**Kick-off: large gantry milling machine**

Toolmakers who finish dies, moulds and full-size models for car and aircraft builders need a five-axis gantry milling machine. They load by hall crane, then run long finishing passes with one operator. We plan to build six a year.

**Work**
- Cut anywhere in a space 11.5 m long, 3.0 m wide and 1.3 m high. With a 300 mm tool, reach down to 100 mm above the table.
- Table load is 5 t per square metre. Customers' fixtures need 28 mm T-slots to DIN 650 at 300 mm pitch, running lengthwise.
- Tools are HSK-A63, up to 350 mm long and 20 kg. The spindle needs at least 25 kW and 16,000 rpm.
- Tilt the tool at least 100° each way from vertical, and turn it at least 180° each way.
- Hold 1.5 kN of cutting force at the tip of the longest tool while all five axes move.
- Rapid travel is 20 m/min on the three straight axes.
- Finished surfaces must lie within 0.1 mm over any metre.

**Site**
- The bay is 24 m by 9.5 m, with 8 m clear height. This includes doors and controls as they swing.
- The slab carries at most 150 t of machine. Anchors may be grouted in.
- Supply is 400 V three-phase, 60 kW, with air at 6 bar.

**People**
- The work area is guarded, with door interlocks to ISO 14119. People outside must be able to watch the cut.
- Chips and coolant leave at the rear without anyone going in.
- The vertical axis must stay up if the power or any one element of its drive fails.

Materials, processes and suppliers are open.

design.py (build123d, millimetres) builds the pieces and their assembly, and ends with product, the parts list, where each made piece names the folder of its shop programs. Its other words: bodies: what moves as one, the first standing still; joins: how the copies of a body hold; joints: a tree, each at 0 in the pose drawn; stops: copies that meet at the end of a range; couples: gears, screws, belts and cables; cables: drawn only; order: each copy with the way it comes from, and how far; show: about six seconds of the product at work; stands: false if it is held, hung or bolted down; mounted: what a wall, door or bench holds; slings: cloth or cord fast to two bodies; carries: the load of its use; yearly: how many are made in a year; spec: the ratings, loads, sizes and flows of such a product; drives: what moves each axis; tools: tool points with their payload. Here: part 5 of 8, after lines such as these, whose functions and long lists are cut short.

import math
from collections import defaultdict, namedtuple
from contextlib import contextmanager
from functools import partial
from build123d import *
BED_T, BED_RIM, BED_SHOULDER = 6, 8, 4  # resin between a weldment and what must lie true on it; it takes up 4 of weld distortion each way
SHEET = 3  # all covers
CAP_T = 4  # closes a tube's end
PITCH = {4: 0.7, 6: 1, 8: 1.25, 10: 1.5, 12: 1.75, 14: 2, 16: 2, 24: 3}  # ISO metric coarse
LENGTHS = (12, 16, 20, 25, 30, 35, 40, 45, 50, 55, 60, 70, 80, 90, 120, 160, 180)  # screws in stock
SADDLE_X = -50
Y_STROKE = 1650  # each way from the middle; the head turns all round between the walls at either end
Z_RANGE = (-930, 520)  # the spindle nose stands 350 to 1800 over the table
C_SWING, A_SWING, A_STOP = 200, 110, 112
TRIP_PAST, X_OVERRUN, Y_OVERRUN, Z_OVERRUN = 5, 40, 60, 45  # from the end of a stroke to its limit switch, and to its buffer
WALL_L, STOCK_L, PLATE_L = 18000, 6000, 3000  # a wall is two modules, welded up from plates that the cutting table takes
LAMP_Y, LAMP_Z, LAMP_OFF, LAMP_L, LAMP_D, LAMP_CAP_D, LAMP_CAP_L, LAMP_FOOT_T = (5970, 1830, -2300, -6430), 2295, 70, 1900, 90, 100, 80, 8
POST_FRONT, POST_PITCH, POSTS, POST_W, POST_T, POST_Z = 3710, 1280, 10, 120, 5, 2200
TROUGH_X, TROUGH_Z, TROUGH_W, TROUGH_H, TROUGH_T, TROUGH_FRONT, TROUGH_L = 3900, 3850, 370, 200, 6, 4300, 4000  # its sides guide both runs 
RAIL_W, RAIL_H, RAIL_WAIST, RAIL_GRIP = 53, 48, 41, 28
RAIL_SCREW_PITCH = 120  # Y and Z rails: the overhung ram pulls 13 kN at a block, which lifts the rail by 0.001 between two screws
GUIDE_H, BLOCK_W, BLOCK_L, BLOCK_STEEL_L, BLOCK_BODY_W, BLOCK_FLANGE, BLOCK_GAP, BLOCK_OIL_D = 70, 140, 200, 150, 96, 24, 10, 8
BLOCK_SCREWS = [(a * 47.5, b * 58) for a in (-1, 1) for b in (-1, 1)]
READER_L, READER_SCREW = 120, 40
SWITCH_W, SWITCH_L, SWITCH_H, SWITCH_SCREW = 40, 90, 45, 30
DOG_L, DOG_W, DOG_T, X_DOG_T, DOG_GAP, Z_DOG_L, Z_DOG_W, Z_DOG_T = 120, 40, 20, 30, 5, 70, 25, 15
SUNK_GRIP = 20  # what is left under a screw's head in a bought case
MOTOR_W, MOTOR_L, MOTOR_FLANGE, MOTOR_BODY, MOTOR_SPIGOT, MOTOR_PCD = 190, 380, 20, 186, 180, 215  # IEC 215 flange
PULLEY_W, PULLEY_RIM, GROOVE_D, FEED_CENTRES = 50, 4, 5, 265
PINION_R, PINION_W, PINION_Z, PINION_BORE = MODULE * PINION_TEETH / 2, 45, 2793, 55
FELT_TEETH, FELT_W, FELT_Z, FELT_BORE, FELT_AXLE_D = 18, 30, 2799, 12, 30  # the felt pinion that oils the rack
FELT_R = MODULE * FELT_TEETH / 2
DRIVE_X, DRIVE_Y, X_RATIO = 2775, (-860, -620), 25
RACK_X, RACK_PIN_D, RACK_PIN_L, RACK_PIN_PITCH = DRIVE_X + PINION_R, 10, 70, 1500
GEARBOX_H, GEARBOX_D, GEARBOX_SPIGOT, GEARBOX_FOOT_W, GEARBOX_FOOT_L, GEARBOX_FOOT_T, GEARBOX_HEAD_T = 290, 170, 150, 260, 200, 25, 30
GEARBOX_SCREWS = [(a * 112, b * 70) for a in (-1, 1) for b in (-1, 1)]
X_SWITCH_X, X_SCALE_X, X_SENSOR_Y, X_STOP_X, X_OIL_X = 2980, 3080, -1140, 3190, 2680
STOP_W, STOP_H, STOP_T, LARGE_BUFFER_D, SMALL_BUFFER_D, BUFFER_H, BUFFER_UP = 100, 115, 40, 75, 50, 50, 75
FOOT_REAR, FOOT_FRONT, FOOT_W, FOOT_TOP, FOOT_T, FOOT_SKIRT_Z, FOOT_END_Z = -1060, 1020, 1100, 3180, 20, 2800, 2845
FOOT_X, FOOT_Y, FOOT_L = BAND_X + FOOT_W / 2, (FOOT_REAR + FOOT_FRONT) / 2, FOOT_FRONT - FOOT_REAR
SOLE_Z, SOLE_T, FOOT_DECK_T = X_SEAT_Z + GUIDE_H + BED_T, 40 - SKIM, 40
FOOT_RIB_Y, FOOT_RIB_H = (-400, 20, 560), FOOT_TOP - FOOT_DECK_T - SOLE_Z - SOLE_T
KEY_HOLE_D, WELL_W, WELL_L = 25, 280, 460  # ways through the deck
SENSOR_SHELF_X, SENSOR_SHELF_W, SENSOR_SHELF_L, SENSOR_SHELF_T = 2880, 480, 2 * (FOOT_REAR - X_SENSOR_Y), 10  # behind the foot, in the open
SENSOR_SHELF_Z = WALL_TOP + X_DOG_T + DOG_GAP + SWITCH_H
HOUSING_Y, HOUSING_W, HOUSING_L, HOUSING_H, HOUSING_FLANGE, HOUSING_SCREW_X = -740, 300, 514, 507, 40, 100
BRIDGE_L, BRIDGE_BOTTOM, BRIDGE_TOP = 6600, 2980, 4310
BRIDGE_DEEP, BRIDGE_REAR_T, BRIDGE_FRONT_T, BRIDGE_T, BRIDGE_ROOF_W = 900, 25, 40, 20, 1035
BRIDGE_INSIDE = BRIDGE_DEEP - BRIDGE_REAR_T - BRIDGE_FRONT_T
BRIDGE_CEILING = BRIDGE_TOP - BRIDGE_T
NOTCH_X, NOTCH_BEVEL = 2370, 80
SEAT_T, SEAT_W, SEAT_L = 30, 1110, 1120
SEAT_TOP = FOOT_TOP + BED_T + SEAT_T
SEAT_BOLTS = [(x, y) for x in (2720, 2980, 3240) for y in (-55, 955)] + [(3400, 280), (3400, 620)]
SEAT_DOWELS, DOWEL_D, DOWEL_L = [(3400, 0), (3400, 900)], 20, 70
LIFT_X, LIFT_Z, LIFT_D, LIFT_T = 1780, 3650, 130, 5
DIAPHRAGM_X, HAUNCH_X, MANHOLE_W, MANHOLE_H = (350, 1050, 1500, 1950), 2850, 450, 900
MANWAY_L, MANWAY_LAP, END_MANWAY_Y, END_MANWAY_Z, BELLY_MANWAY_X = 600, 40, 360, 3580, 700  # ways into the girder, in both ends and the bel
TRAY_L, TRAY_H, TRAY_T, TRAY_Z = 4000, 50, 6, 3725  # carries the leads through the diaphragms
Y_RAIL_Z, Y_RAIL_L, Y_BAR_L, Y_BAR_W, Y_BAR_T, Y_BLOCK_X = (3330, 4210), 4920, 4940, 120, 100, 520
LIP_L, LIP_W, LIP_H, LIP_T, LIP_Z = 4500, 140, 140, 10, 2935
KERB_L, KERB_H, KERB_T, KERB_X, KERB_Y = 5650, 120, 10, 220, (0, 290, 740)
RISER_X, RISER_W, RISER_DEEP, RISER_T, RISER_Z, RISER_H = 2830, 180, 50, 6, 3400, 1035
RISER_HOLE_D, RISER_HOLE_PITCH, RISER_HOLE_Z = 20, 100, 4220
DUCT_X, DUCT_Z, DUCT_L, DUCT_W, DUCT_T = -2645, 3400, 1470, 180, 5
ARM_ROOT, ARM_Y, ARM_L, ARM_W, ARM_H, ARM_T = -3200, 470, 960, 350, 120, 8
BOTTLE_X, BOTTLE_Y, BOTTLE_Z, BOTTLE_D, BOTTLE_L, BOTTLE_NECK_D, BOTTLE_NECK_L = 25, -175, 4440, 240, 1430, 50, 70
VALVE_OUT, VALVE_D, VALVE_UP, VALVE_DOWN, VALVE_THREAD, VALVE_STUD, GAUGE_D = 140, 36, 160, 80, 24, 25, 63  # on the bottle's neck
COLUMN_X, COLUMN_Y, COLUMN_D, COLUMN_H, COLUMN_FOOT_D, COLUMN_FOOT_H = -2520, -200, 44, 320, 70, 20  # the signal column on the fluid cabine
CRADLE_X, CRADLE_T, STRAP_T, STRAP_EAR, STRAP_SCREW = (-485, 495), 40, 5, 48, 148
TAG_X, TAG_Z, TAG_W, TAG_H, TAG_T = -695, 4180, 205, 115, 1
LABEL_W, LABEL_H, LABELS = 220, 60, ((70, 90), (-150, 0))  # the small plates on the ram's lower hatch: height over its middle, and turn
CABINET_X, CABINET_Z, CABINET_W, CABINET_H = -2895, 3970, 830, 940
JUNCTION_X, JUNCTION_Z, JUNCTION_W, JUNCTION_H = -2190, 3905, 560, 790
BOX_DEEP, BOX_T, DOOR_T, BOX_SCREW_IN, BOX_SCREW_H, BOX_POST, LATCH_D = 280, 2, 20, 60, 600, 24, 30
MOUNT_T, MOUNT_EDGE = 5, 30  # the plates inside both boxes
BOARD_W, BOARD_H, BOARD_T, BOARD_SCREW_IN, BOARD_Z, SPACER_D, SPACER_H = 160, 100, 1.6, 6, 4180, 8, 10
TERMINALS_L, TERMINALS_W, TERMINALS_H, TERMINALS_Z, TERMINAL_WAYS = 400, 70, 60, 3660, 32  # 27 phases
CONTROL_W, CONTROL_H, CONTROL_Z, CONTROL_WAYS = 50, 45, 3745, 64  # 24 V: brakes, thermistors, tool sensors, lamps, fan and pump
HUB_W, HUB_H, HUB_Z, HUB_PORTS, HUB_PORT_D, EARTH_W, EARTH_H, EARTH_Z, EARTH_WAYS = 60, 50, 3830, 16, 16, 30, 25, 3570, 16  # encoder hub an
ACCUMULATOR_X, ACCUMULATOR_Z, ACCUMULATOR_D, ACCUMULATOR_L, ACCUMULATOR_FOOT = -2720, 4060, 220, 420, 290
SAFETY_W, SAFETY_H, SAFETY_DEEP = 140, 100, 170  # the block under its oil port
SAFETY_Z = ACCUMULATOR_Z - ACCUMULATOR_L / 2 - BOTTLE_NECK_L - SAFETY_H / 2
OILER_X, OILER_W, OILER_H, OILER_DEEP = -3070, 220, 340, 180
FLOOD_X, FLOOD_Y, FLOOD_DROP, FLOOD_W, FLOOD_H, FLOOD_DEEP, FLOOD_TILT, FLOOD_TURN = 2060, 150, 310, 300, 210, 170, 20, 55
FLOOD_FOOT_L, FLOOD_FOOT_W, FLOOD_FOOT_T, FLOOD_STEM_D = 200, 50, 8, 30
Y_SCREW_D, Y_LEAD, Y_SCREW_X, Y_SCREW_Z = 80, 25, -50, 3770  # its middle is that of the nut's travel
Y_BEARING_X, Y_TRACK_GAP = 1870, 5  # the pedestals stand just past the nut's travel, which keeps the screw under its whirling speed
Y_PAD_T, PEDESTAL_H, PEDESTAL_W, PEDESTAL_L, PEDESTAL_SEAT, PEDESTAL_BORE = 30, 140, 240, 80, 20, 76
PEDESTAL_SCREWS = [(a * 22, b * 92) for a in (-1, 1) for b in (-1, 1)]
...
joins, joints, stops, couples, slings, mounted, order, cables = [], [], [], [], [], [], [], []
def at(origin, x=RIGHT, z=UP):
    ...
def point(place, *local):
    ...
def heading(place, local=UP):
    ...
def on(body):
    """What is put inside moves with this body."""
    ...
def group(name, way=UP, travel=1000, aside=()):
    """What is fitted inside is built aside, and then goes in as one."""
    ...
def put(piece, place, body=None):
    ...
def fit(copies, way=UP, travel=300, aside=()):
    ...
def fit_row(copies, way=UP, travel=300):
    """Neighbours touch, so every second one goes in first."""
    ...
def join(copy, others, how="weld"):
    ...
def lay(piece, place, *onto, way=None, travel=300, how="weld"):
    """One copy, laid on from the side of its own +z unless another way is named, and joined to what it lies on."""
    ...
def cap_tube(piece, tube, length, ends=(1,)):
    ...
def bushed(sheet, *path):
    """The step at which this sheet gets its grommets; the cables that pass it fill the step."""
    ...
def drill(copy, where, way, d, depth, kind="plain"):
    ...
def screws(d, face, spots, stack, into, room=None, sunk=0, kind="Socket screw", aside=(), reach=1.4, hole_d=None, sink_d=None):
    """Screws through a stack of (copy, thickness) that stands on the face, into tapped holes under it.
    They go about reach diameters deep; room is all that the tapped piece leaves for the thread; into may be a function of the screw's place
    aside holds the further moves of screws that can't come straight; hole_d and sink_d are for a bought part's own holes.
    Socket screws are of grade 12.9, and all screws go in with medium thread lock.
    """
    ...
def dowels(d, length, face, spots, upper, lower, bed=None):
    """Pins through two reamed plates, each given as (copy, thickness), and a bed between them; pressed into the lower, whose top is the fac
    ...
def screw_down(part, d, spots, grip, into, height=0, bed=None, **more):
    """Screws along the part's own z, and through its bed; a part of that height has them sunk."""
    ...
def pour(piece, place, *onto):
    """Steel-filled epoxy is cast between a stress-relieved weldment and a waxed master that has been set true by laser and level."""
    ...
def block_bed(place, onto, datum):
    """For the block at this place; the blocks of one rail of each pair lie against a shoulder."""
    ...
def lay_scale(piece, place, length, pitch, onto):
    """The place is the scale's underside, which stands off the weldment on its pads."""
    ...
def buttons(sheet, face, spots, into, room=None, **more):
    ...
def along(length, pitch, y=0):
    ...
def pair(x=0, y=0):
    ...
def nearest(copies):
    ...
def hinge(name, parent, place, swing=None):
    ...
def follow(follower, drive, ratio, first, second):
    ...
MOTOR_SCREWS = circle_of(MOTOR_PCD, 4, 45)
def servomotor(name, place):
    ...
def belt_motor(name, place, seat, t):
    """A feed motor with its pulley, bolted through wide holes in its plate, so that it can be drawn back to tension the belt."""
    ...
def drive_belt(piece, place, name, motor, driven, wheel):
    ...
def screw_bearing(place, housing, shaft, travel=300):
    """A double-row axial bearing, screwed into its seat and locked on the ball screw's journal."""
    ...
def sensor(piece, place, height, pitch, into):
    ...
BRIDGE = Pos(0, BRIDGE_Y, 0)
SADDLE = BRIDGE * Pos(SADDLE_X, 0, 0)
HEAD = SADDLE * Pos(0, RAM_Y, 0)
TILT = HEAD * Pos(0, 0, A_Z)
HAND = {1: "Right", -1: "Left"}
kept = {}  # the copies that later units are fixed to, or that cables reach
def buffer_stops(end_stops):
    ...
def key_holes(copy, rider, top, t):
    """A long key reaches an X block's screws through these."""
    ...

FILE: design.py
def set_foot(side):
    hand, middle = HAND[side], BRIDGE * Pos(side * FOOT_X, FOOT_Y, 0)
    with group(f"{hand.lower()} foot"):
        sole = kept["sole", side] = lay(f"{hand} foot sole", middle * Pos(0, 0, SOLE_Z))
        ribs = [lay("Foot rib", BRIDGE * at((side * FOOT_X, y + FOOT_T / 2, SOLE_Z + SOLE_T + FOOT_RIB_H / 2), RIGHT, REAR), sole, way=UP) for y in FOOT_RIB_Y]
        deck = kept["deck", side] = lay(f"{hand} foot deck", middle * Pos(0, 0, FOOT_TOP - FOOT_DECK_T), *ribs)
        ends = [lay("Foot end", middle * at((0, s * (FOOT_L / 2 - FOOT_T), (FOOT_TOP + FOOT_END_Z) / 2), (-s, 0, 0), (0, s, 0)), sole, deck) for s in SIDES]
        for s in SIDES:
            lay("Foot side", middle * at((s * (FOOT_W / 2 - FOOT_T), 0, (FOOT_TOP + FOOT_SKIRT_Z) / 2), (0, s, 0), (s, 0, 0)), sole, deck, *ends)
        kept["foot ends", side] = ends
        beds = [block_bed(rider.place, sole, k < 2) for k, rider in enumerate(kept["x blocks", side])]
        shelf = lay("Sensor shelf", BRIDGE * at((side * SENSOR_SHELF_X, X_SENSOR_Y, SENSOR_SHELF_Z), (side, 0, 0)), ends[1], way=REAR)
        for piece, x, pitch in (("X read head", X_SCALE_X, READER_SCREW), ("X limit switch", X_SWITCH_X, SWITCH_SCREW), ("Foot oil distributor", X_OIL_X, SWITCH_SCREW)):
            unit = lay(piece, BRIDGE * at((side * x, X_SENSOR_Y, SENSOR_SHELF_Z), FRONT, DOWN))
            screws(6, unit.place * Rot(180, 0, 0), pair(pitch), [(shelf, SENSOR_SHELF_T)], unit)
        name, place = f"{hand.lower()} felt pinion", BRIDGE * at((side * (RACK_X - FELT_R), X_SENSOR_Y, FELT_Z), (side, 0, 0))
        axle, felt = fit([put("Felt pinion axle", place), put("Felt pinion", place, name)], DOWN)
        screws(8, place * Pos(0, 0, SENSOR_SHELF_Z - FELT_Z), [(0, 0)], [(shelf, SENSOR_SHELF_T)], axle)
    hinge(name, "bridge", place)
    follow(name, "X", -side * math.degrees(1 / FELT_R), felt, nearest(kept["racks", side])(place.position))
    for rider, bed in zip(kept["x blocks", side], beds):
        screws(14, rider.place * Pos(0, 0, GUIDE_H), BLOCK_SCREWS, [(bed, BED_T), (sole, SOLE_T)], rider, BLOCK_FLANGE - 3)
        key_holes(deck, rider, FOOT_TOP, FOOT_DECK_T)

    for end, y in zip(("rear", "front"), DRIVE_Y):  # two pinions that the controller sets against each other
        name, place = f"{hand.lower()} {end}", BRIDGE * at((side * DRIVE_X, y, SOLE_Z + SOLE_T), (side, 0, 0))
        hinge(f"{name} pinion", "bridge", place)
        with group(f"{name} gearbox", UP, 500):
            case, output, hub = fit([put("Gearbox case", place), put("Gearbox output", place, f"{name} pinion"), put("Gearbox input", place, f"{name} motor")])
            with on(f"{name} pinion"):
                pinion = lay("Pinion", place * Pos(0, 0, PINION_Z - SOLE_Z - SOLE_T), output, way=DOWN, how="press")
        screw_down(case, 12, GEARBOX_SCREWS, GEARBOX_FOOT_T, sole)
        motor, rotor = kept["x motor", side, end] = servomotor(f"{name} motor", place * Pos(0, 0, GEARBOX_H))
        join(rotor, [hub], "press")  # the gearbox's keyed clamp hub
        screw_down(motor, 12, MOTOR_SCREWS, MOTOR_FLANGE, case)
        follow(f"{name} pinion", "X", -side * math.degrees(1 / PINION_R), pinion, nearest(kept["racks", side])(pinion.place.position))
        follow(f"{name} motor", f"{name} pinion", X_RATIO, hub, output)

    place = BRIDGE * at((side * DRIVE_X, HOUSING_Y, FOOT_TOP), FRONT, RIGHT)
    with group(f"{hand.lower()} motor housing", UP, 600):
        housing = lay("Motor housing", place)
        front = kept["housing", side] = lay("Motor housing front", place, housing, way=FRONT)
        for z, way in ((HOUSING_W / 2 - SHEET, RIGHT), (-HOUSING_W / 2, LEFT)):
            lay("Motor housing side", place * Pos(0, 0, z), housing, front, way=way)
        bushed(front, (0, 50, 0))
    for sheet, end in ((housing, -1), (front, 1)):
        buttons(sheet, Pos(place.position), [(s * HOUSING_SCREW_X, end * (HOUSING_L + HOUSING_FLANGE) / 2) for s in SIDES], deck)

def weld_bridge():
    """A box girder of plate with diaphragms; its rails lie on two bars on the front."""
    y_mid, seam = BRIDGE_REAR_T + BRIDGE_INSIDE / 2, PLATE_L / 2

    def face(middle, right, left, y, t, top, way):
        row = [put(left, BRIDGE * at((-seam, y, BRIDGE_BOTTOM), LEFT, FRONT)),
               put(middle, BRIDGE * at((0, y + t, (BRIDGE_BOTTOM + top) / 2), RIGHT, REAR)),
               put(right, BRIDGE * at((seam, y + t, BRIDGE_BOTTOM), RIGHT, REAR))]
        join(row[1], row[::2])
        return fit_row(row, way)

    def across(piece, x, bottom):
        return put(piece, BRIDGE * at((x - BRIDGE_T / 2, y_mid, (bottom + BRIDGE_CEILING) / 2), FRONT, RIGHT))

    def third(row, x):
        return row[1 + (x > seam) - (x < -seam)]

    rear = kept["rear"] = face("Bridge rear middle", "Bridge rear right", "Bridge rear left", 0, BRIDGE_REAR_T, BRIDGE_TOP, REAR)
    bellies, inside, diaphragms = {}, [], []
    for side in SIDES:
        bellies[side] = lay("Bridge belly", BRIDGE * at((side * BELLY_L / 2, y_mid, BRIDGE_BOTTOM + BRIDGE_T * (side < 0)), (side, 0, 0), (0, 0, side)), rear[1], rear[1 + side], way=FRONT)
        bevel = lay("Bridge bevel", BRIDGE * at((side * (NOTCH_X - NOTCH_BEVEL / 2), y_mid, BRIDGE_BOTTOM + NOTCH_BEVEL / 2), (side, 0, 1), (-side, 0, 1)), rear[1 + side], way=FRONT)
        webs = [across("Bridge diaphragm", side * x, BRIDGE_BOTTOM + BRIDGE_T) for x in DIAPHRAGM_X]
        for web in webs:
            join(web, [bellies[side]])
        diaphragms += webs
        webs += [across("Bridge knee diaphragm", side * (NOTCH_X - BRIDGE_T / 2), KNEE_Z), across("Bridge haunch diaphragm", side * HAUNCH_X, SEAT_TOP)]
        webs.append(put("Lifting tube", BRIDGE * at((side * LIFT_X, BRIDGE_REAR_T, LIFT_Z), RIGHT, FRONT)))
        for web in fit(webs, FRONT):
            join(web, [third(rear, web.place.position.X)])
        inside += [*webs, bevel, bellies[side]]
    join(bellies[1], [bellies[-1]])
    lay("Cable tray", BRIDGE * at((0, y_mid, TRAY_Z), FRONT, RIGHT), *diaphragms, travel=BRIDGE_L)
    for side in SIDES:
        kept["end plate", side], = fit([across("Bridge end plate", side * (BRIDGE_L - BRIDGE_T) / 2, SEAT_TOP)], FRONT)
        join(kept["end plate", side], [rear[1 + side]])
        inside.append(kept["end plate", side])
    front = kept["front"] = face("Bridge front middle", "Bridge front right", "Bridge front left", BRIDGE_DEEP - BRIDGE_FRONT_T, BRIDGE_FRONT_T, BRIDGE_CEILING, FRONT)
    for web in inside:
        join(web, [third(front, web.place.position.X)])
    roofs = kept["roofs"] = fit_row([put(f"Bridge roof {part}", BRIDGE * Pos(x, BRIDGE_REAR_T + BRIDGE_ROOF_W / 2, BRIDGE_CEILING)) for part, x in zip(("left", "middle", "right"), spread(BRIDGE_L, BRIDGE_L / 3))])
    join(roofs[1], roofs[::2])
    for roof, back, forth in zip(roofs, rear, front):
        join(roof, [back, forth])
    kept["bellies"] = bellies
    kept["seats"] = {side: lay("Bridge seat", BRIDGE * at((side * (NOTCH_X + SEAT_W / 2), BRIDGE_DEEP / 2, SEAT_TOP), (side, 0, 0), DOWN), rear[1 + side], front[1 + side], kept["end plate", side]) for side in SIDES}

    kept["bars"] = [lay("Rail bar", BRIDGE * at((0, BRIDGE_DEEP, z), LEFT, FRONT), *front) for z in Y_RAIL_Z]
    lip = lay("Bridge lip", BRIDGE * at((0, BRIDGE_DEEP, LIP_Z + LIP_H), FRONT, LEFT), *front, way=FRONT)
    for side in SIDES:
        upper, lower = (BRIDGE * at((side * BRIDGE_L / 4, CURTAIN_RAIL_Y, z), (side, 0, 0), FRONT) for z in (BRIDGE_TOP + CURTAIN_RAIL_H / 2, LIP_Z + LIP_H - CURTAIN_RAIL_H / 2))
        lay("Upper curtain rail", upper, roofs[1], roofs[1 + side], way=UP)
        kept["curtain rail", side] = lay("Lower curtain rail", lower, lip)
        x = side * (Y_STROKE + STOP_T / 2 + Y_OVERRUN + BUFFER_H + STOP_T)
        kept["y stop", side] = lay("End stop", BRIDGE * at((x, BRIDGE_DEEP + STOP_H / 2, Y_STOP_Z), (0, 0, side), (-side, 0, 0)), front[1 + side], way=FRONT)
        lay("Y trip dog", BRIDGE * Pos(Y_SENSOR_X + side * (Y_STROKE + TRIP_PAST + DOG_L / 2), (BRIDGE_DEEP + SADDLE_BACK - SWITCH_H - DOG_GAP) / 2, Y_SWITCH_Z - DOG_T / 2), front[1 + side], way=FRONT)
        kept["pad", side] = lay("Pedestal pad", BRIDGE * at((Y_SCREW_X + side * (Y_BEARING_X + PEDESTAL_L / 2), BRIDGE_DEEP, Y_SCREW_Z), LEFT, FRONT), front[1 + side])
    kept["y motor plate"] = lay("Y motor plate", Y_MOTOR * Pos(0, 0, -MOTOR_PLATE_T), front[0], way=FRONT)

    for y in KERB_Y:
        lay("Carrier kerb", BRIDGE * at((KERB_X, y + KERB_T, BRIDGE_TOP + KERB_H / 2), RIGHT, REAR), *(roofs if y else rear), way=UP)
    for piece, axis in (("Small carrier pad", "Y"), ("Carrier pad", "Z")):
        foot = Pos(0, 0, -CHAIN_PAD_T) * Pos(carrier_foot(axis).position)
        kept["pad", axis] = lay(piece, foot, nearest(roofs)(foot.position))
    riser = lay("Cable riser", BRIDGE * Pos(RISER_X, -RISER_DEEP, RISER_Z + RISER_H / 2), rear[2], way=REAR)
    for s in SIDES:
        drill(riser, point(BRIDGE, RISER_X + s * RISER_HOLE_PITCH / 2, -RISER_DEEP, RISER_HOLE_Z), REAR, RISER_HOLE_D, RISER_T)
    duct = lay("Cable duct", BRIDGE * at((DUCT_X, -DUCT_W / 2, DUCT_Z), FRONT, RIGHT), rear[0], way=REAR)
    cap_tube("Cable duct cap", duct, DUCT_L, SIDES)
    arm = kept["arm"] = lay("Carrier arm", BRIDGE * at((ARM_ROOT - ARM_L / 2, ARM_Y, X_CHAIN_Z), FRONT, RIGHT), roofs[0], way=UP)
    cap_tube("Carrier arm cap", arm, ARM_L, [-1])
    lay("Carrier arm gusset", BRIDGE * at((-BRIDGE_L / 2, ARM_Y + BRIDGE_T / 2, BRIDGE_TOP), RIGHT, REAR), arm, kept["end plate", -1], way=DOWN)
    kept["cradles"] = [lay("Bottle cradle", BRIDGE * at((x - CRADLE_T / 2, 0, BOTTLE_Z), FRONT, RIGHT), rear[1], way=REAR) for x in CRADLE_X]


Y_SCREW = BRIDGE * at((Y_SCREW_X, Y_SCREW_Y, Y_SCREW_Z), UP, LEFT)
Y_MOTOR = Y_SCREW * Pos(-FEED_CENTRES, 0, Y_MOTOR_X)
CARRIERS = {  # where each carrier leaves its moving end, its track and its width
    "X": (BRIDGE * at((-TROUGH_X, ARM_Y - ARM_W / 2, X_CHAIN_Z), REAR, LEFT), X_CHAIN, X_CHAIN_W),
    "Y": (SADDLE * at((BEAM_X - BEAM_W / 2, Y_CHAIN_Y, Y_CHAIN_Z), LEFT, FRONT), Y_CHAIN, Y_CHAIN_W),
    "Z": (SADDLE * at((HOOD_W / 2 + SHEET + CHAIN_PAD_T, Z_CHAIN_Y, Z_CHAIN_Z), RIGHT, REAR), Z_CHAIN, Z_CHAIN_W),
}


def carrier_foot(axis):
    """The underside of a carrier's fixed end, with z up and y across the carrier."""
    place, moves, width = CARRIERS[axis]
    (x, y), (_, sole) = track(moves, LINK_PITCH)[-1], foot_sizes(width, axis == "X")
    return place * at((x, y - sole, 0), RIGHT, FRONT)


def set_bridge():
    beds = {side: pour("Bridge", BRIDGE * at((side * FOOT_X, BRIDGE_DEEP / 2, FOOT_TOP + BED_T), (side, 0, 0)), kept["deck", side]) for side in SIDES}
    with group("bridge girder", UP, 1000):
        weld_bridge()
    for side in SIDES:
        seat, deck = kept["seats"][side], kept["deck", side]
        face = BRIDGE * Pos(0, 0, FOOT_TOP)
        for aside in (-1, 0, 1):
            spots = [(side * x, y) for x, y in SEAT_BOLTS if (y > BRIDGE_DEEP) - (y < 0) == aside]
            screws(24, face, spots, [(beds[side], BED_T), (seat, SEAT_T)], deck, kind="Hexagon bolt", aside=[(0, aside * 2 * DUCT_W, 0)] * abs(aside))
        dowels(DOWEL_D, DOWEL_L, face, [(side * x, y) for x, y in SEAT_DOWELS], (seat, SEAT_T), (deck, FOOT_DECK_T), beds[side])
        for rider in kept["x blocks", side][1::2]:
            key_holes(seat, rider, SEAT_TOP, SEAT_T)
            key_holes(beds[side], rider, FOOT_TOP + BED_T, BED_T)


def shut_manways():
    spots = [(s * (MANHOLE_W + MANWAY_LAP) / 2, k * (MANWAY_L + MANWAY_LAP) / 2) for s in SIDES for k in (-1, 0, 1)]
    for side in SIDES:
        end = at((side * BRIDGE_L / 2, END_MANWAY_Y, END_MANWAY_Z), FRONT, (side, 0, 0))
        belly = at((side * BELLY_MANWAY_X, BRIDGE_REAR_T + BRIDGE_INSIDE / 2, BRIDGE_BOTTOM), RIGHT, DOWN)
        for place, into in ((end, kept["end plate", side]), (belly, kept["bellies"][side])):
            out, away = heading(place), (0, -2 * MANWAY_L, 0)
            cover, = fit([put("Manway cover", BRIDGE * place)], out, POST_W, [away])
            screw_down(cover, 8, spots, SHEET, into, kind="Button screw", aside=[out * POST_W, away])


def enclosure_on_bridge(piece, x, z, w, mount, t):
    place = BRIDGE * at((x, 0, z), RIGHT, REAR)
    box, back = lay(piece, place, travel=150), lay(mount, place * Pos(0, 0, BOX_T))
    screws(8, place, corners(w - 2 * BOX_SCREW_IN, BOX_SCREW_H), [(box, BOX_T), (back, t)], kept["rear"][0])
    bushed(back, (0, -BOX_DEEP, 0))
    kept[piece] = box, back
    return back.place * Pos(0, 0, t), back


def dress_bridge():
    """What hangs on the bridge's back and underside."""
    bottle = lay("Nitrogen bottle", BRIDGE * at((BOTTLE_X, BOTTLE_Y, BOTTLE_Z), FRONT, RIGHT), way=UP)
    for cradle in kept["cradles"]:
        strap = lay("Bottle strap", cradle.place * Pos(BOTTLE_Y, 0, 0), bottle, way=UP, how="clamp")
        screws(8, Pos(point(strap.place, 0, 0, CRADLE_T / 2)), pair(y=STRAP_SCREW), [(strap, STRAP_T)], cradle)
    neck = BRIDGE * at((BOTTLE_X - BOTTLE_L / 2 - BOTTLE_NECK_L, BOTTLE_Y, BOTTLE_Z), REAR, LEFT)
    drill(bottle, neck.position, LEFT, VALVE_THREAD, VALVE_STUD + 2 * PITCH[VALVE_THREAD], "tapped")
    kept["valve"] = lay("Charging valve", neck)
    lay("Rating plate", BRIDGE * at((TAG_X, 0, TAG_Z), RIGHT, REAR), kept["rear"][1], how="glue")

    face, back = enclosure_on_bridge("Fluid cabinet", CABINET_X, CABINET_Z, CABINET_W, "Fluid mounting plate", 2 * MOUNT_T)
    for piece, x, z, spots in (("Balance accumulator", ACCUMULATOR_X, ACCUMULATOR_Z, corners(ACCUMULATOR_FOOT - MOUNT_EDGE, ACCUMULATOR_L / 2)),
                               ("Way oil pump", OILER_X, CABINET_Z, corners(OILER_W - MOUNT_EDGE, OILER_H + MOUNT_EDGE))):
        screw_down(lay(piece, face * Pos(x - CABINET_X, z - CABINET_Z, 0)), 8, spots, LAMP_FOOT_T, back, room=2 * MOUNT_T - 1)
    safety = lay("Safety block", face * Pos(ACCUMULATOR_X - CABINET_X, SAFETY_Z - CABINET_Z, 0), travel=BOX_DEEP)
    screw_down(safety, 8, corners(SAFETY_W - MOUNT_EDGE, SAFETY_H - MOUNT_EDGE), SAFETY_DEEP - SUNK_GRIP + 1, back, SAFETY_DEEP)
    column = lay("Signal column", BRIDGE * Pos(COLUMN_X, COLUMN_Y, CABINET_Z + CABINET_H / 2))
    screws(4, column.place * Rot(180, 0, 0), at_angles((COLUMN_D + COLUMN_FOOT_D) / 2, (90, 180, 270)), [(kept["Fluid cabinet"][0], BOX_T)], column, COLUMN_FOOT_H / 2, aside=[(0, -BOX_DEEP, 0)])
    face, back = enclosure_on_bridge("Junction box", JUNCTION_X, JUNCTION_Z, JUNCTION_W, "Junction mounting plate", MOUNT_T)
    bushed(kept["Junction box"][0], (50, 0, 0))
    for piece, z in (("Earth bar", EARTH_Z), ("Power terminals", TERMINALS_Z), ("Control terminals", CONTROL_Z), ("Encoder hub", HUB_Z)):
        screw_down(lay(piece, face * Pos(0, z - JUNCTION_Z, 0)), 4, pair((TERMINALS_L + MOUNT_EDGE) / 2), LAMP_FOOT_T, back, room=MOUNT_T - 0.5)
    face *= Pos(0, BOARD_Z - JUNCTION_Z, 0)
    spots = corners(BOARD_W - 2 * BOARD_SCREW_IN, BOARD_H - 2 * BOARD_SCREW_IN)
    fit([put("Board spacer", face * Pos(x, y, 0)) for x, y in spots], REAR)
    board = lay("Sensor board", face * Pos(0, 0, SPACER_H))
    screws(4, face, spots, [(None, SPACER_H), (board, BOARD_T)], back, MOUNT_T - 0.5)
    for piece, w, h in (("Fluid cabinet", CABINET_W, CABINET_H), ("Junction box", JUNCTION_W, JUNCTION_H)):
        box = kept[piece][0]
        door = lay(f"{piece} door", box.place * Pos(0, 0, BOX_DEEP), travel=150)
        screw_down(door, 6, box_posts(w, h), LAMP_FOOT_T, box, DOOR_T)

    for side in SIDES:
        place = BRIDGE * Pos(side * FLOOD_X, FLOOD_Y, BRIDGE_BOTTOM) * Rot(0, 0, 90 + side * (90 - FLOOD_TURN))
        light = lay("Floodlight", place, way=DOWN)
        screws(8, place * Rot(180, 0, 0), pair(y=FLOOD_FOOT_L / 2 - FLOOD_STEM_D / 2), [(light, FLOOD_FOOT_T)], kept["bellies"][side])


# ================================================================ layout: Y axis and saddle
def lay_y_axis():
    buffer_stops(kept["y stop", side] for side in SIDES)
    kept["y blocks"] = []
    for bar in kept["bars"]:
        place = bar.place * Pos(0, 0, Y_BAR_T + BED_T)
        bed = pour("Y rail", place, bar)
        screw_down(lay("Y rail", place), 14, along(Y_RAIL_L, RAIL_SCREW_PITCH), RAIL_GRIP, bar, RAIL_H, bed)
        kept["y blocks"] += fit([put("Y block", place * Pos(s * Y_BLOCK_X - SADDLE_X, 0, 0), "saddle") for s in SIDES], RIGHT, BRIDGE_L / 2)
    lay_scale("Y scale", BRIDGE * at((Y_SENSOR_X, BRIDGE_DEEP + BED_T, Y_SCALE_Z), LEFT, FRONT), Y_SCALE_L, Y_SCALE_SCREW, kept["front"][1])

    hinge("Y screw", "bridge", Y_SCREW)
    beds = {side: pour("Pedestal", kept["pad", side].place * Pos(0, 0, Y_PAD_T + BED_T), kept["pad", side]) for side in SIDES}
    seat = SADDLE * at((PEDESTAL_L / 2, Y_SCREW_Y, Y_SCREW_Z), DOWN, RIGHT)
    with group("Y screw", FRONT, 500):
        screw, nut = fit([put("Y ball screw", Y_SCREW, "Y screw"), put("Y ball nut", seat, "saddle")])
        with on("saddle"):
            kept["nut bracket"] = lay("Nut bracket", seat * Pos(0, 0, -PEDESTAL_L), way=LEFT, travel=BRIDGE_L / 2)
            screw_down(nut, 12, at_angles(Y_NUT_PCD, FLAT_ANGLES), NUT_FLANGE_T, kept["nut bracket"])
        pedestals, over_end = {}, Y_MOTOR_X + TAIL_BRACKET_T - Y_BEARING_X
        for side in SIDES:
            pedestals[side] = lay("Screw pedestal", BRIDGE * at((Y_SCREW_X + side * Y_BEARING_X, Y_SCREW_Y, Y_SCREW_Z), (0, 0, -side), (side, 0, 0)), travel=over_end)
            screw_bearing(pedestals[side].place * Pos(0, 0, PEDESTAL_L - PEDESTAL_SEAT), pedestals[side], "Y screw", over_end)
        with on("Y screw"):
            wheel = lay("Large pulley", Y_SCREW * Pos(0, 0, Y_PULLEY_X), screw, how="press")
            tail = lay("Tail bearing inner ring", Y_SCREW * Pos(0, 0, Y_TAIL_X), screw, how="press")
    for side, pedestal in pedestals.items():
        pad = kept["pad", side]
        screws(16, pad.place, PEDESTAL_SCREWS, [(pad, Y_PAD_T), (beds[side], BED_T), (pedestal, PEDESTAL_H - PEDESTAL_SINK)], kept["front"][1 + side], sunk=PEDESTAL_SINK, sink_d=PEDESTAL_SINK_D)
    motor = kept["y motor"] = belt_motor("Y motor", Y_MOTOR, kept["y motor plate"], MOTOR_PLATE_T)
    drive_belt("Feed belt", motor.pulley.place, "Y motor", motor, "Y screw", wheel)
    face = Y_SCREW * Pos(0, 0, Y_MOTOR_X) * Rot(0, 0, -90)
    with group("Y tail bracket", LEFT, 200):  # its seat is scraped square, and it is set in line by dial gauge before the belt is drawn tight
        bracket = lay("Tail bracket", face * Pos(0, 0, TAIL_BRACKET_T) * Rot(0, 180, 0))
        lay("Tail bearing outer ring", tail.place, bracket, way=RIGHT, how="press")
    screws(12, face * Pos(0, RAM_BACK - TAIL_PAD_L / 2 - Z_SCREW_Y, 0), pair(TAIL_SCREW_X), [(bracket, TAIL_BRACKET_T)], kept["y motor plate"])
    follow("Y screw", "Y", 360 / Y_LEAD, screw, nut)

def hang_saddle():
    inner_back, inner_front = SADDLE_BACK + SADDLE_T, SADDLE_FRONT - SADDLE_T
    with group("saddle", FRONT, 800):
        back = kept["saddle back"] = lay("Saddle back", SADDLE * at((0, inner_back, SADDLE_MID), RIGHT, REAR))
        webs = []
        for piece, x in (("Saddle web", SADDLE_FRONT_W / 2 - SADDLE_WEB_T), ("Saddle inner web", SADDLE_SLOT_W / 2)):
            for s in SIDES:
                kept[piece, s] = lay(piece, SADDLE * at((s * x, Z_SCREW_Y, SADDLE_MID), (0, s, 0), (s, 0, 0)), back, way=FRONT)
                webs.append(kept[piece, s])
        shelf = kept["nut shelf"] = lay("Nut shelf", SADDLE * Pos(0, Z_SCREW_Y, Z_NUT_Z - NUT_SHELF_T), back, *webs[2:], way=FRONT)
        front = kept["saddle front"] = lay("Saddle front", SADDLE * at((0, inner_front, SADDLE_MID), LEFT, FRONT), shelf, *webs)
        top = kept["saddle top"] = lay("Saddle top", SADDLE * Pos(0, Z_SCREW_Y, SADDLE_TOP - SADDLE_CAP_T), back, front, *webs)
        bottom = lay("Saddle bottom", SADDLE * Pos(0, Z_SCREW_Y, SADDLE_BOTTOM), back, front, *webs, way=DOWN)
        lay("Y striker", SADDLE * at((-STOP_T / 2, SADDLE_BACK - STRIKER_L / 2, Y_STOP_Z), FRONT, RIGHT), back, way=REAR)
        for s in SIDES:
            sensor("Oil distributor", SADDLE * at((s * SADDLE_OIL_X, inner_back, SADDLE_OIL_Z), UP, FRONT), SWITCH_H, SWITCH_SCREW, back)
        sensor("Y read head", SADDLE * at((Y_SENSOR_X, SADDLE_BACK, Y_SCALE_Z), RIGHT, REAR), Y_READER_H, READER_SCREW, back)
        sensor("Limit switch", SADDLE * at((Y_SENSOR_X, SADDLE_BACK, Y_SWITCH_Z), RIGHT, REAR), SWITCH_H, SWITCH_SCREW, back)
        beds = [block_bed(rider.place, back, k >= 2) for k, rider in enumerate(kept["y blocks"])]
        nut_bed = pour("Pedestal", SADDLE * at((0, SADDLE_BACK - BED_T, Y_SCREW_Z), RIGHT, REAR), back)
    for rider, bed in zip(kept["y blocks"], beds):
        screws(14, rider.place * Pos(0, 0, GUIDE_H), BLOCK_SCREWS, [(bed, BED_T), (back, SADDLE_T)], rider, BLOCK_FLANGE - 3)
    screws(16, nut_bed.place * Rot(0, 180, 0), PEDESTAL_SCREWS, [(nut_bed, BED_T), (back, SADDLE_T)], kept["nut bracket"])

    for x in (Z_RAIL_X, -Z_RAIL_X):  # one pair lies against a shoulder; the other is tightened through the ram's key holes once the rails are in
        for z in Z_BLOCK_Z:
            place = SADDLE * at((x, RAM_BACK - BED_T, z), UP, REAR)
            bed, rider = block_bed(place, front, x > 0), lay("Z block", place, way=FRONT)
            screws(12, SADDLE * at((x, SADDLE_FRONT, z), UP, FRONT), BLOCK_SCREWS, [(bed, BED_T), (rider, BLOCK_FLANGE)], front, SADDLE_T, reach=2)
    for side in SIDES:
        for piece, (a, b), width in zip(("Wing slope cover", "Wing front cover"), zip(WING, WING[1:]), WING_WIDTHS):
            middle, out = (side * (a[0] + b[0]) / 2, (a[1] + b[1]) / 2, SADDLE_MID), Vector(side * (b[1] - a[1]), a[0] - b[0])
            cover = lay(piece, SADDLE * at(middle, Vector(UP).cross(out), out))
            for cap, s in ((top, 1), (bottom, -1)):
                buttons(cover, cover.place, along(width, width / 2, s * (SADDLE_H + SADDLE_CAP_T) / 2), cap)

    place = SADDLE * Pos(BEAM_X, BEAM_FOOT_Y, SADDLE_TOP)
    with group("carrier beam", UP, 500):
        foot = lay("Carrier beam foot", place)
        beam = kept["beam"] = lay("Carrier beam", SADDLE * at((BEAM_X, BEAM_REAR + BEAM_L / 2, SADDLE_TOP + BEAM_FOOT_T + BEAM_W / 2), RIGHT, REAR), foot, way=UP)
        for cap in cap_tube("Carrier beam cap", beam, BEAM_L, SIDES):
            cover = lay("Carrier beam cover", cap.place * Pos(0, 0, CAP_T))
            drill(cap, cover.place.position, heading(cover.place), BEAM_HAND_HOLE, CAP_T)
            screw_down(cover, 4, corners(BEAM_HAND_HOLE, BEAM_HAND_HOLE), SHEET, cap, room=LENGTHS[0])
    screw_down(foot, 12, corners((BEAM_FOOT_W + BEAM_W) / 2, BEAM_FOOT_L - 2 * MOUNT_EDGE), BEAM_FOOT_T, top, reach=1.7)


# ================================================================ layout: Z axis, ram and hood
Z_SCREW = SADDLE * at((0, Z_SCREW_Y, Z_SHOULDER), FRONT)
Z_SWITCH_X = -RAM_BACK_W / 2 - Z_DOG_T - DOG_GAP - SWITCH_W / 2
TAIL_Z = Z_SCREW_END - TAIL_DROP - TAIL_W / 2
Z_MOTOR = SADDLE * at((0, Z_SCREW_Y - FEED_CENTRES, RAM_TOP + STAND_H + MOTOR_PLATE_T), FRONT)


def weld_ram():
    inner_back, inner_front = RAM_BACK + RAM_BACK_T, RAM_FRONT - RAM_FRONT_T
    y_mid = (inner_back + inner_front) / 2
    back = lay("Ram back", SADDLE * at((0, inner_back, RAM_MID), RIGHT, REAR))
    ribs = [lay("Ram rib", SADDLE * Pos(0, y_mid, z), back, way=FRONT) for z in RAM_RIB_Z]
    sides = [lay("Ram side", SADDLE * at((s * RAM_INSIDE / 2, y_mid, RAM_MID), (0, s, 0), (s, 0, 0)), back, *ribs) for s in SIDES]
    front = kept["ram front"] = lay("Ram front", SADDLE * at((0, inner_front, RAM_MID), LEFT, FRONT), *sides)
    kept["ram foot"] = lay("Ram foot", HEAD * at((0, 0, RAM_END + RAM_FOOT_T), RIGHT, DOWN), back, front, *sides)
    top = kept["ram top"] = lay("Ram top", SADDLE * Pos(0, Z_SCREW_Y, RAM_TOP - RAM_TOP_T), back, front, *sides)
    stands = [lay("Z motor stand", SADDLE * at((s * (MOTOR_PLATE_W / 2 - MOTOR_PLATE_T), Z_SCREW_Y - FEED_CENTRES, RAM_TOP + STAND_H / 2), (0, s, 0), (s, 0, 0)), top, way=UP) for s in SIDES]
    kept["z motor plate"] = lay("Z motor plate", Pos(point(Z_MOTOR, 0, 0, -MOTOR_PLATE_T)), *stands)
    kept["brake stands"] = [lay("Brake stand", Pos(0, FEED_CENTRES, 0) * stand.place, top, way=UP) for stand in stands]
    towers = [lay("Plunger tower", SADDLE * Pos(s * Z_RAIL_X, Z_SCREW_Y, RAM_TOP), top) for s in SIDES]
    kept["tower caps"] = [lay("Plunger tower cap", tower.place * Pos(0, 0, TOWER_H), tower) for tower in towers]
    kept["tail pad"] = lay("Tail pad", SADDLE * at((0, RAM_BACK - TAIL_PAD_L / 2, TAIL_Z + TAIL_BRACKET_T / 2 + TAIL_PAD_T), RIGHT, DOWN), back, way=REAR)
    for end, travel in zip((1, -1), Z_RANGE):
        lay("Z trip dog", SADDLE * at((-RAM_BACK_W / 2, RAM_BACK + RAM_BACK_T / 2, SADDLE_TOP + SWITCH_H / 2 - travel + end * (TRIP_PAST + Z_DOG_L / 2)), UP, LEFT), back)
    for side in SIDES:
        bed = pour("Z rail", SADDLE * at((side * Z_RAIL_X, RAM_BACK - BED_T, RAM_MID), UP, REAR), back)
        screw_down(lay("Z rail", bed.place), 14, along(Z_RAIL_L + RAIL_SCREW_PITCH / 2, RAIL_SCREW_PITCH), RAIL_GRIP, back, RAIL_H, bed)
        for (_, off), z in zip(BLOCK_SCREWS, RAM_KEY_HOLE_Z):
            drill(back, point(SADDLE, side * (Z_RAIL_X + off), RAM_BACK, z), REAR, KEY_HOLE_D, RAM_BACK_T)
    lay_scale("Z scale", SADDLE * at((Z_SCALE_X, inner_back + BED_T, Z_SCALE_Z), UP, FRONT), Z_SCALE_L, Z_SCALE_SCREW, back)


def hang_z_screw():
    """Screw, nut, buffers and the tail bearing's inner ring go down through the saddle as one."""
    axis = SADDLE * Pos(0, Z_SCREW_Y, 0)
    with group("Z screw", UP, 1200):
        screw, nut = fit([put("Z ball screw", Z_SCREW, "Z screw"), put("Z ball nut", axis * Pos(0, 0, Z_NUT_Z))])
        lay("Z buffer", nut.place * Pos(0, 0, NUT_FLANGE_T), nut, travel=1500, how="glue")
        with on("Z screw"):
            ring = lay("Z buffer", axis * Pos(0, 0, Z_SCREW_END), way=DOWN)
            collar = lay("Z stop collar", ring.place * Rot(180, 0, 0), ring, how="glue")
            lay("Screw locknut", collar.place * Pos(0, 0, COLLAR_T))
            tail = lay("Tail bearing inner ring", axis * Pos(0, 0, TAIL_Z - TAIL_W / 2), screw, way=DOWN, how="press")
    screw_down(nut, 10, at_angles(Z_NUT_PCD, FLAT_ANGLES), NUT_FLANGE_T, kept["nut shelf"], aside=[(0, 0, SADDLE_TOP - Z_NUT_Z)])
    follow("Z screw", "Z", 360 / Z_LEAD, screw, nut)
    return screw, tail


def fit_screw_brake(screw):
    """It holds the ram if the belt or the counterbalance fails; its plate comes off for a new belt."""
    seat = lay("Brake plate", SADDLE * Pos(0, Z_SCREW_Y, BRAKE_Z - MOTOR_PLATE_T))
    screw_down(seat, 10, corners(MOTOR_PLATE_W - MOTOR_PLATE_T, STAND_L - 2 * MOUNT_EDGE), MOTOR_PLATE_T, nearest(kept["brake stands"]), reach=2)
    place = Z_SCREW * Pos(0, 0, BRAKE_Z - Z_SHOULDER)
    brake, rotor = fit([put("Screw brake case", place), put("Screw brake rotor", place, "Z screw")])
    join(rotor, [screw], "press")
    screw_down(brake, 8, circle_of(BRAKE_PCD, 6), SUNK_GRIP, seat, BRAKE_H)


def lower_ram():
    saddle_top = kept["saddle top"]
    hinge("Z screw", "ram", Z_SCREW)
    with on("saddle"):
        screw, tail = hang_z_screw()
        plungers = []
        for side in SIDES:
            place = SADDLE * Pos(side * Z_RAIL_X, Z_SCREW_Y, SADDLE_TOP)
            barrel, plunger = fit([put("Balance cylinder barrel", place), put("Balance cylinder plunger", place * Pos(0, 0, RAM_TOP + TOWER_H - PLUNGER_L - SADDLE_TOP), "ram")], UP, 1500)
            screw_down(barrel, 12, BARREL_SCREWS, BARREL_FLANGE_T, saddle_top)
            plungers.append(plunger)
    with group("ram", UP, 3200):
        weld_ram()
    for plunger, cap in zip(plungers, kept["tower caps"]):
        screw_down(cap, 12, [(0, 0)], TOWER_CAP_T, plunger)
    boss = lay("Screw boss", SADDLE * Pos(0, Z_SCREW_Y, RAM_TOP), travel=2 * BOSS_L)
    screw_down(boss, 10, circle_of(BOSS_PCD, 6), BOSS_FLANGE_T, kept["ram top"], reach=2)
    screw_bearing(Z_SCREW, boss, "Z screw")
    with group("tail bracket", DOWN, 1000):  # the outer ring is pressed in at the bench; its greased rollers then slide over the inner ring by hand
        bracket = lay("Tail bracket", SADDLE * Pos(0, Z_SCREW_Y, TAIL_Z - TAIL_BRACKET_T / 2))
        lay("Tail bearing outer ring", tail.place, bracket, how="press")
    screws(12, kept["tail pad"].place * Pos(0, 0, TAIL_PAD_T), pair(TAIL_SCREW_X), [(bracket, TAIL_BRACKET_T)], kept["tail pad"])  # with the ram right down, they stand in the open
    with on("Z screw"):
        wheel = lay("Large pulley", Z_SCREW * Pos(0, 0, Z_PULLEY_Z - Z_SHOULDER), screw, how="press")
    motor = kept["z motor"] = belt_motor("Z motor", Z_MOTOR, kept["z motor plate"], MOTOR_PLATE_T)
    drive_belt("Feed belt", motor.pulley.place, "Z motor", motor, "Z screw", wheel)
    fit_screw_brake(screw)
    sensor("Water manifold", SADDLE * at((MANIFOLD_X, MANIFOLD_Y, RAM_TOP), FRONT), MANIFOLD_W, (MANIFOLD_L - MOUNT_EDGE) / 2, kept["ram top"])
    with on("saddle"):
        reader = lay("Z read head", SADDLE * Pos(Z_SENSOR_X, Z_SENSOR_Y, SADDLE_TOP))
        screw_down(reader, 6, pair(y=SWITCH_SCREW), SUNK_GRIP, saddle_top, SWITCH_H)
        sensor("Limit switch", SADDLE * at((Z_SWITCH_X, Z_SENSOR_Y, SADDLE_TOP), FRONT), SWITCH_H, SWITCH_SCREW, saddle_top)


def shut_hatch(place, into, room=None):
    hatch = lay("Ram hatch", place)
    buttons(hatch, place, [(k * (HATCH_W - HATCH_LAP) / 2, s * (HATCH_H - HATCH_LAP) / 2) for s in SIDES for k in (-1, 0, 1)], into, room)
    return hatch


def close_ram():
    lower, _ = (shut_hatch(SADDLE * at((0, RAM_FRONT, z), LEFT, FRONT), kept["ram front"]) for z in HATCH_Z)
    for up, turn in LABELS:
        lay("Axis plate", lower.place * Pos(0, up, SHEET) * Rot(0, 0, turn), lower, how="glue")
    base = SADDLE * Pos(0, 0, HOOD_Z)
    slope = base * at((0, HOOD_SHOULDER / 2, HOOD_REAR_H + HOOD_RISE / 2), RIGHT, (0, -HOOD_RISE, HOOD_SHOULDER))
    (x_wide, y_wide), (x_nose, y_nose) = HOOD_CORNER
    with group("hood", UP, 1300):
        floors = {side: lay(piece, base * at((0, 0, HOOD_FLOOR_T * (side < 0)), (side, 0, 0), (0, 0, side))) for side, piece in zip(SIDES, ("Hood floor", "Hood left floor"))}
        join(floors[1], [floors[-1]])
        heel, middle = HOOD_OPENING_W / 2 + HOOD_HANGER_T, (RAM_TOP_REAR + RAM_FRONT) / 2
        hangers = {side: lay("Hood hanger", SADDLE * at((side * heel, middle, RAM_TOP + HOOD_HANGER_T), (-side, 0, 0), (0, -side, 0)), floor, way=UP) for side, floor in floors.items()}
        x, z = (RECESS_W - HOOD_W) / 2, RECESS_H - RECESS_WALL_H / 2
        recess = [lay("Hood recess side", base * at((-RECESS_X, RECESS_L / 2, z), FRONT, RIGHT), floors[-1], way=UP), lay("Hood recess end", base * at((x, RECESS_L, z), LEFT, FRONT), floors[-1], way=UP)]
        lay("Hood recess top", base * Pos(x, (RECESS_L + SHEET) / 2, RECESS_H), *recess)
        rear = lay("Hood rear", base * at((0, 0, HOOD_REAR_H / 2), RIGHT, REAR), *floors.values())
        front = lay("Hood front", base * at((0, HOOD_NOSE, (HOOD_H - NOSE_DROP) / 2), LEFT, FRONT), *floors.values())
        cheeks, bevels, roofs = [], [], []
        for side, floor in floors.items():
            outward, inset = (side, 0, 0), SHEET * (side < 0)
            wall = kept["hood side", side] = lay(f"Hood {HAND[side].lower()} side", base * at((side * HOOD_W / 2 - inset, 0, 0), FRONT, RIGHT), floor, rear, way=outward)
            out = Vector(side * (y_nose - y_wide), x_wide - x_nose)
            bevels.append(lay("Hood corner", base * at((side * (x_wide + x_nose) / 2, (y_wide + y_nose) / 2, HOOD_H / 2), Vector(UP).cross(out), out), floor))
            roofs.append(lay("Hood roof", slope * at((0, 0, inset), outward, (0, 0, side)), wall, way=heading(slope)))
            cheeks.append(lay("Hood nose side", base * at((side * NOSE_W / 2 - inset, HOOD_NOSE, 0), FRONT, RIGHT), floor, way=outward))
        join(roofs[0], roofs[1:])
        frame = lay("Hood hatch frame", slope * Pos(0, ROOF_HATCH, SHEET), *roofs)
        lay("Hood crown", base * Pos(0, HOOD_SHOULDER, HOOD_H), front, *bevels)
        lay("Hood chin", base * at((0, HOOD_NOSE - NOSE_DEEP / 2, -(NOSE_DROP + NOSE_ROOT) / 2), RIGHT, (0, NOSE_ROOT - NOSE_DROP, -NOSE_DEEP)), *cheeks)
        kept["hood pad"] = lay("Hood carrier pad", SADDLE * at((HOOD_W / 2 + SHEET, Z_CHAIN_Y, Z_CHAIN_Z), FRONT, RIGHT), kept["hood side", 1])
        bushed(kept["hood side", 1], (-HOOD_W / 2, 0, 0), (0, Z_SCREW_Y - Z_CHAIN_Y, 0), (0, 0, -HOOD_H))
    for side, hanger in hangers.items():
        screws(8, SADDLE * at((0, middle, RAM_TOP), RIGHT, DOWN), [(side * HOOD_SCREW_X, y) for y in HOOD_SCREW_Y], [(kept["ram top"], RAM_TOP_T)], hanger,
               aside=[(0, 0, -RAM_TOP_T), (side * HOOD_W / 2, 0, 0)])
    shut_hatch(frame.place * Pos(0, 0, HATCH_FRAME_T), frame, HATCH_FRAME_T - 1)


# ================================================================ layout: head
def cheek_frame(side, x):
    """A frame on the tilt axis whose z looks outward and whose y is up."""
    return TILT * at((side * x, 0, 0), (0, side, 0), (side, 0, 0))


def encoder(place, shaft, seat, base):
    """An angle encoder: the ring goes on the shaft's end, the head is screwed down beside it."""
    with on(base):
        ring = lay("Encoder ring", place * Pos(0, 0, RING_Z), travel=50)
        screws(6, ring.place * Pos(0, 0, RING_STUB), circle_of(RING_PCD, 4, 45), [(ring, RING_HUB_T)], shaft)
    head = lay("Encoder head", place * Rot(0, 0, 90) * Pos(SENSOR_R, 0, 0))
    screw_down(head, 6, pair(y=SENSOR_SCREW), SUNK_GRIP, seat, RING_Z + RING_T)

def build_fork():
    top = kept["fork top"] = lay("Fork top", HEAD * Pos(0, 0, FORK_TOP - FORK_TOP_T))
    cheeks = {side: lay("Fork cheek", cheek_frame(side, FORK_GAP / 2), top, way=DOWN) for side in SIDES}
    frames = {side: lay("Cheek frame", cheek_frame(side, FORK_GAP / 2 + CHEEK_T), cheeks[side], top) for side in SIDES}
    walls = [lay(piece, HEAD * at((0, s * (FORK_DEEP / 2 - FORK_WALL_T), FORK_THROAT + THROAT_LID_T + FORK_WALL_H / 2), (-s, 0, 0), (0, s, 0)), top, *cheeks.values()) for piece, s in (("Fork front wall", 1), ("Fork rear wall", -1))]
    shaft = kept["fork shaft"] = lay("Fork shaft", HEAD * Pos(0, 0, FORK_TOP), travel=50)
    screws(12, shaft.place * Rot(180, 0, 0), circle_of(C_FOOT_PCD, 8), [(top, FORK_TOP_T)], shaft)
    screw_down(lay("Centring ring", shaft.place, travel=600), 8, circle_of(CENTRING_PCD, 4), CENTRING_T, top)
    lid = lay("Fork throat lid", HEAD * at((0, 0, FORK_THROAT + THROAT_LID_T), RIGHT, DOWN))
    screws(8, lid.place, corners(FORK_GAP / 2, FORK_DEEP - FORK_WALL_T), [(lid, THROAT_LID_T)], nearest(walls), kind="Button screw")
    for side in SIDES:
        pad = lay("Tilt stop pad", HEAD * at((0, 0, FORK_THROAT), (side, 0, 0), DOWN))
        screw_down(pad, 6, along(TILT_PAD_L, TILT_PAD_L / 2, sum(TILT_PAD_Y) / 2), TILT_PAD_GRIP, lid, 4 * TILT_PAD_GRIP)
        lay("Lip seal", cheek_frame(side, FORK_GAP / 2), cheeks[side], how="press")

    hinge("A", "C", at(TILT.position, FRONT, RIGHT), A_SWING)
    with on("A"), group("spindle housing", DOWN, 500):
        nose = lay("Spindle housing nose", TILT * at((0, 0, QUILL_NOSE + QUILL_NOSE_T), RIGHT, DOWN))
        sides = {side: lay(piece, cheek_frame(side, QUILL_W / 2 - QUILL_SIDE_T), nose, way=UP) for side, piece in zip(SIDES, ("Spindle housing side", "Spindle housing drive side"))}
        faces = [lay("Spindle housing face", TILT * at((0, s * QUILL_DEEP / 2, QUILL_NOSE + QUILL_NOSE_T + QUILL_H / 2), (s, 0, 0)), nose, way=(0, s, 0)) for s in SIDES]
        lay("Spindle housing tail", TILT * Pos(0, 0, QUILL_TAIL - QUILL_TAIL_T), *sides.values(), *faces)
        for face in faces:
            for x in spread(QUILL_W - 2 * QUILL_BEVEL, QUILL_RIB_PITCH):
                lay("Spindle housing rib", face.place * at((x, 0, 0), UP, FRONT), face)

    place, face = cheek_frame(-1, TILT_X), cheek_frame(-1, QUILL_W / 2) * Rot(180, 0, 0)
    hinge("A input", "C", place)
    with group("tilt reducer", LEFT, 300):
        case, output, pinion = fit([put("Tilt reducer case", place), put("Tilt reducer output", place, "A"), put("Tilt reducer input", place, "A input")], LEFT)
        with on("A"):
            dowels(DRIVE_PIN_D, DRIVE_PIN_L, face, pair(y=TILT_INNER_PCD / 2), (sides[-1], QUILL_SIDE_T), (output, DRIVE_PIN_L / 2))
    screw_down(case, 8, circle_of(TILT_OUTER_PCD, 12, 15), REDUCER_FLANGE, cheeks[-1])
    follow("A input", "A", A_RATIO, pinion, output)
    place, spots = cheek_frame(1, TILT_X), at_angles(TILT_INNER_PCD, DRIVE_ANGLES)
    with on("A"):
        screws(12, face, spots, [(sides[-1], QUILL_SIDE_T)], output, aside=[(2 * FORK_X, 0, 0)])  # straight through the far cheek and the housing's far side
        for x, y in spots:
            drill(sides[1], point(face, x, y, QUILL_W), RIGHT, DRIVER_HOLE_D, QUILL_SIDE_T)
        trunnion, shim = lay("Trunnion", place), lay("Trunnion shim", place * Pos(0, 0, -SHIM_T))
    outer, inner = fit([put("Tilt bearing outer ring", place), put("Tilt bearing inner ring", place, "A")], RIGHT)
    screw_down(outer, 8, circle_of(TILT_OUTER_PCD, 12, 15), TILT_W, cheeks[1], reach=2)
    with on("A"):
        screws(8, cheek_frame(1, QUILL_W / 2), at_angles(TILT_INNER_PCD, TRUNNION_ANGLES), [(trunnion, TRUNNION_L - SHIM_T), (shim, SHIM_T), (inner, TILT_W)], sides[1])
    encoder(place * Pos(0, 0, CHEEK_RECESS), trunnion, cheeks[1], "A")

    hinge("spindle", "A", TILT)
    with on("A"):
        kept["spindle"] = fit([put("Motor spindle case", TILT), put("Motor spindle shaft", TILT, "spindle")], DOWN, 600)
        screws(8, TILT * at((0, 0, QUILL_NOSE), RIGHT, DOWN), circle_of(SPINDLE_PCD, 8, 22.5), [(kept["spindle"][0], SPINDLE_FLANGE_T)], nose)
    outside = FORK_GAP / 2 + CHEEK_T
    union, stem = fit([put("Rotary union stator", cheek_frame(1, outside)), put("Rotary union rotor", cheek_frame(1, UNION_PLUG_X), "A")], RIGHT)
    screw_down(union, 8, pair(UNION_FOOT_Y), UNION_FOOT_GRIP, cheeks[1], UNION_X + UNION_BAR_T - outside)
    with on("A"):
        screw_down(stem, 8, [(0, 0)], UNION_GRIP, kept["spindle"][0], UNION_L)

    lid = lay("Cheek lid", cheek_frame(1, FORK_X))
    screws(8, lid.place, CHEEK_SCREWS, [(lid, LID_T)], frames[1], kind="Button screw")
    seat = lay("Tilt drive plate", TILT * at((-FORK_X - DRIVE_PLATE_T, 0, 0), FRONT, RIGHT), way=LEFT)
    screws(8, cheek_frame(-1, FORK_X), CHEEK_SCREWS, [(seat, DRIVE_PLATE_T)], frames[-1], kind="Button screw")
    with on("A input"):
        wheel = lay("Tilt pulley", cheek_frame(-1, A_PULLEY_X))
        end_disc = lay("Pulley end disc", wheel.place * Pos(0, 0, PULLEY_W))
        screws(END_SCREW, end_disc.place * Pos(0, 0, -END_GAP), [(0, 0)], [(None, END_GAP), (end_disc, END_DISC_T)], pinion)  # tightened to 80 N m, with the pulley held
    motor = kept["a motor"] = belt_motor("A motor", TILT * at((-FORK_X, A_MOTOR_Y, A_MOTOR_Z), FRONT, RIGHT), seat, DRIVE_PLATE_T)
    run = Vector(0, A_MOTOR_Y, A_MOTOR_Z).normalized()
    drive_belt("Tilt belt", TILT * at((-A_PULLEY_X, 0, 0), run, LEFT), "A motor", motor, "A input", wheel)
    face = TILT * at(Vector(-FORK_X - DRIVE_PLATE_T, 0, 0) + run * (GUARD_L / 2 - GUARD_SHORT), Vector(LEFT).cross(run), LEFT)
    with group("belt guard", LEFT, 200):
        guard = lay("Belt guard", face * Rot(90, 0, 0))
        for z, s in ((GUARD_L / 2 - SHEET, 1), (-GUARD_L / 2, -1)):
            lay("Belt guard end", guard.place * Pos(0, 0, z), guard, way=heading(guard.place) * s)
    buttons(guard, face, corners(GUARD_W + GUARD_FLANGE + SHEET, GUARD_L / 2), seat)
    with group("motor pod", REAR, 400):
        pod = lay("Motor pod", HEAD * at((POD_END - POD_L / 2, 0, FORK_TOP), FRONT, RIGHT))
        end = lay("Motor pod end", HEAD * at((POD_END, -FORK_DEEP / 2 - POD_END_W / 2, FORK_TOP - POD_END_H / 2), FRONT, RIGHT), pod)
        screw_down(lay("Motor fan", end.place * Pos(0, 0, POD_END_T)), 4, circle_of(FAN_PCD, 4, 45), SUNK_GRIP, end, FAN_L, room=POD_END_T)
    buttons(pod, HEAD * at((0, POD_REAR, FORK_TOP - FORK_TOP_T / 2), RIGHT, REAR), [(x, 0) for x in POD_SCREW_X], top)


def hang_head():
    hinge("C", "ram", HEAD * Pos(0, 0, FORK_TOP), C_SWING)
    with group("head", DOWN, 450):
        with on("C"):
            build_fork()
        shaft, place = kept["fork shaft"], HEAD * Pos(0, 0, SLEW_Z)
        with group("head flange", UP, 600):
            flange = lay("Head flange", HEAD * at((0, 0, RAM_END), RIGHT, DOWN))
            dowels(STATOR_PIN_D, STATOR_PIN_L, HEAD * Pos(0, 0, RAM_END), circle_of(STATOR_PCD, 1, STATOR_PIN_ANGLE), (None, STATOR_FLANGE_T), (flange, HEAD_FLANGE_T))
            outer, inner = fit([put("Slewing bearing outer ring", place * at((0, 0, SLEW_H), RIGHT, DOWN)), put("Slewing bearing inner ring", place, "C")], DOWN)
            screw_down(outer, 12, circle_of(SLEW_OUTER_PCD, 12, 15), SLEW_H, flange)
        with on("C"):
            screws(12, shaft.place, circle_of(SLEW_INNER_PCD, 12, 15), [(inner, SLEW_Z + SLEW_H - 1 - FORK_TOP)], kept["fork top"])
        stator, rotor = kept["c motor"] = fit([put("Torque motor stator", HEAD * Pos(0, 0, RAM_END)), put("Torque motor rotor", shaft.place * Pos(0, 0, C_SHOULDER), "C")], UP, 500)
        screw_down(stator, 10, circle_of(STATOR_PCD, 12), STATOR_FLANGE_T, flange)
        with on("C"):
            screw_down(rotor, 10, circle_of(C_ROTOR_PCD, 8), C_ROTOR_FLANGE, shaft, reach=2)
        brake, brake_disc = fit([put("Fork brake", stator.place * Pos(0, 0, STATOR_H)), put("Fork brake disc", rotor.place * Pos(0, 0, C_ROTOR_FLANGE), "C")])
        screw_down(brake, 10, circle_of(STATOR_TOP_PCD, 8, 22.5), C_CLAMP_GRIP, stator, C_CLAMP_H)
        with on("C"):
            screw_down(brake_disc, 10, circle_of(C_HUB_PCD, 8, 22.5), C_HUB_T, rotor)
        encoder(brake.place * Pos(0, 0, C_CLAMP_H), shaft, brake, "C")
    dowels(DOWEL_D, DOWEL_L, HEAD * Pos(0, 0, RAM_END), pair(RAM_SCREW_X), (kept["ram foot"], RAM_FOOT_T), (flange, HEAD_FLANGE_T))
    screws(16, HEAD * Pos(0, 0, RAM_END), RAM_SCREWS, [(kept["ram foot"], RAM_FOOT_T)], flange)
    with on("spindle"), group("tool", DOWN, 100):
        holder = lay("Tool holder", TILT * Pos(0, 0, NOSE_Z), kept["spindle"][1], how="press")  # the spindle's drawbar pulls it in
        lay("Ball end mill", TILT * Pos(0, 0, TOOL_TIP), holder, way=DOWN, how="press")


# ================================================================ layout: way covers and cable carriers
def sling(copy, *between):
    slings.append([copy.name, *between])
    return copy
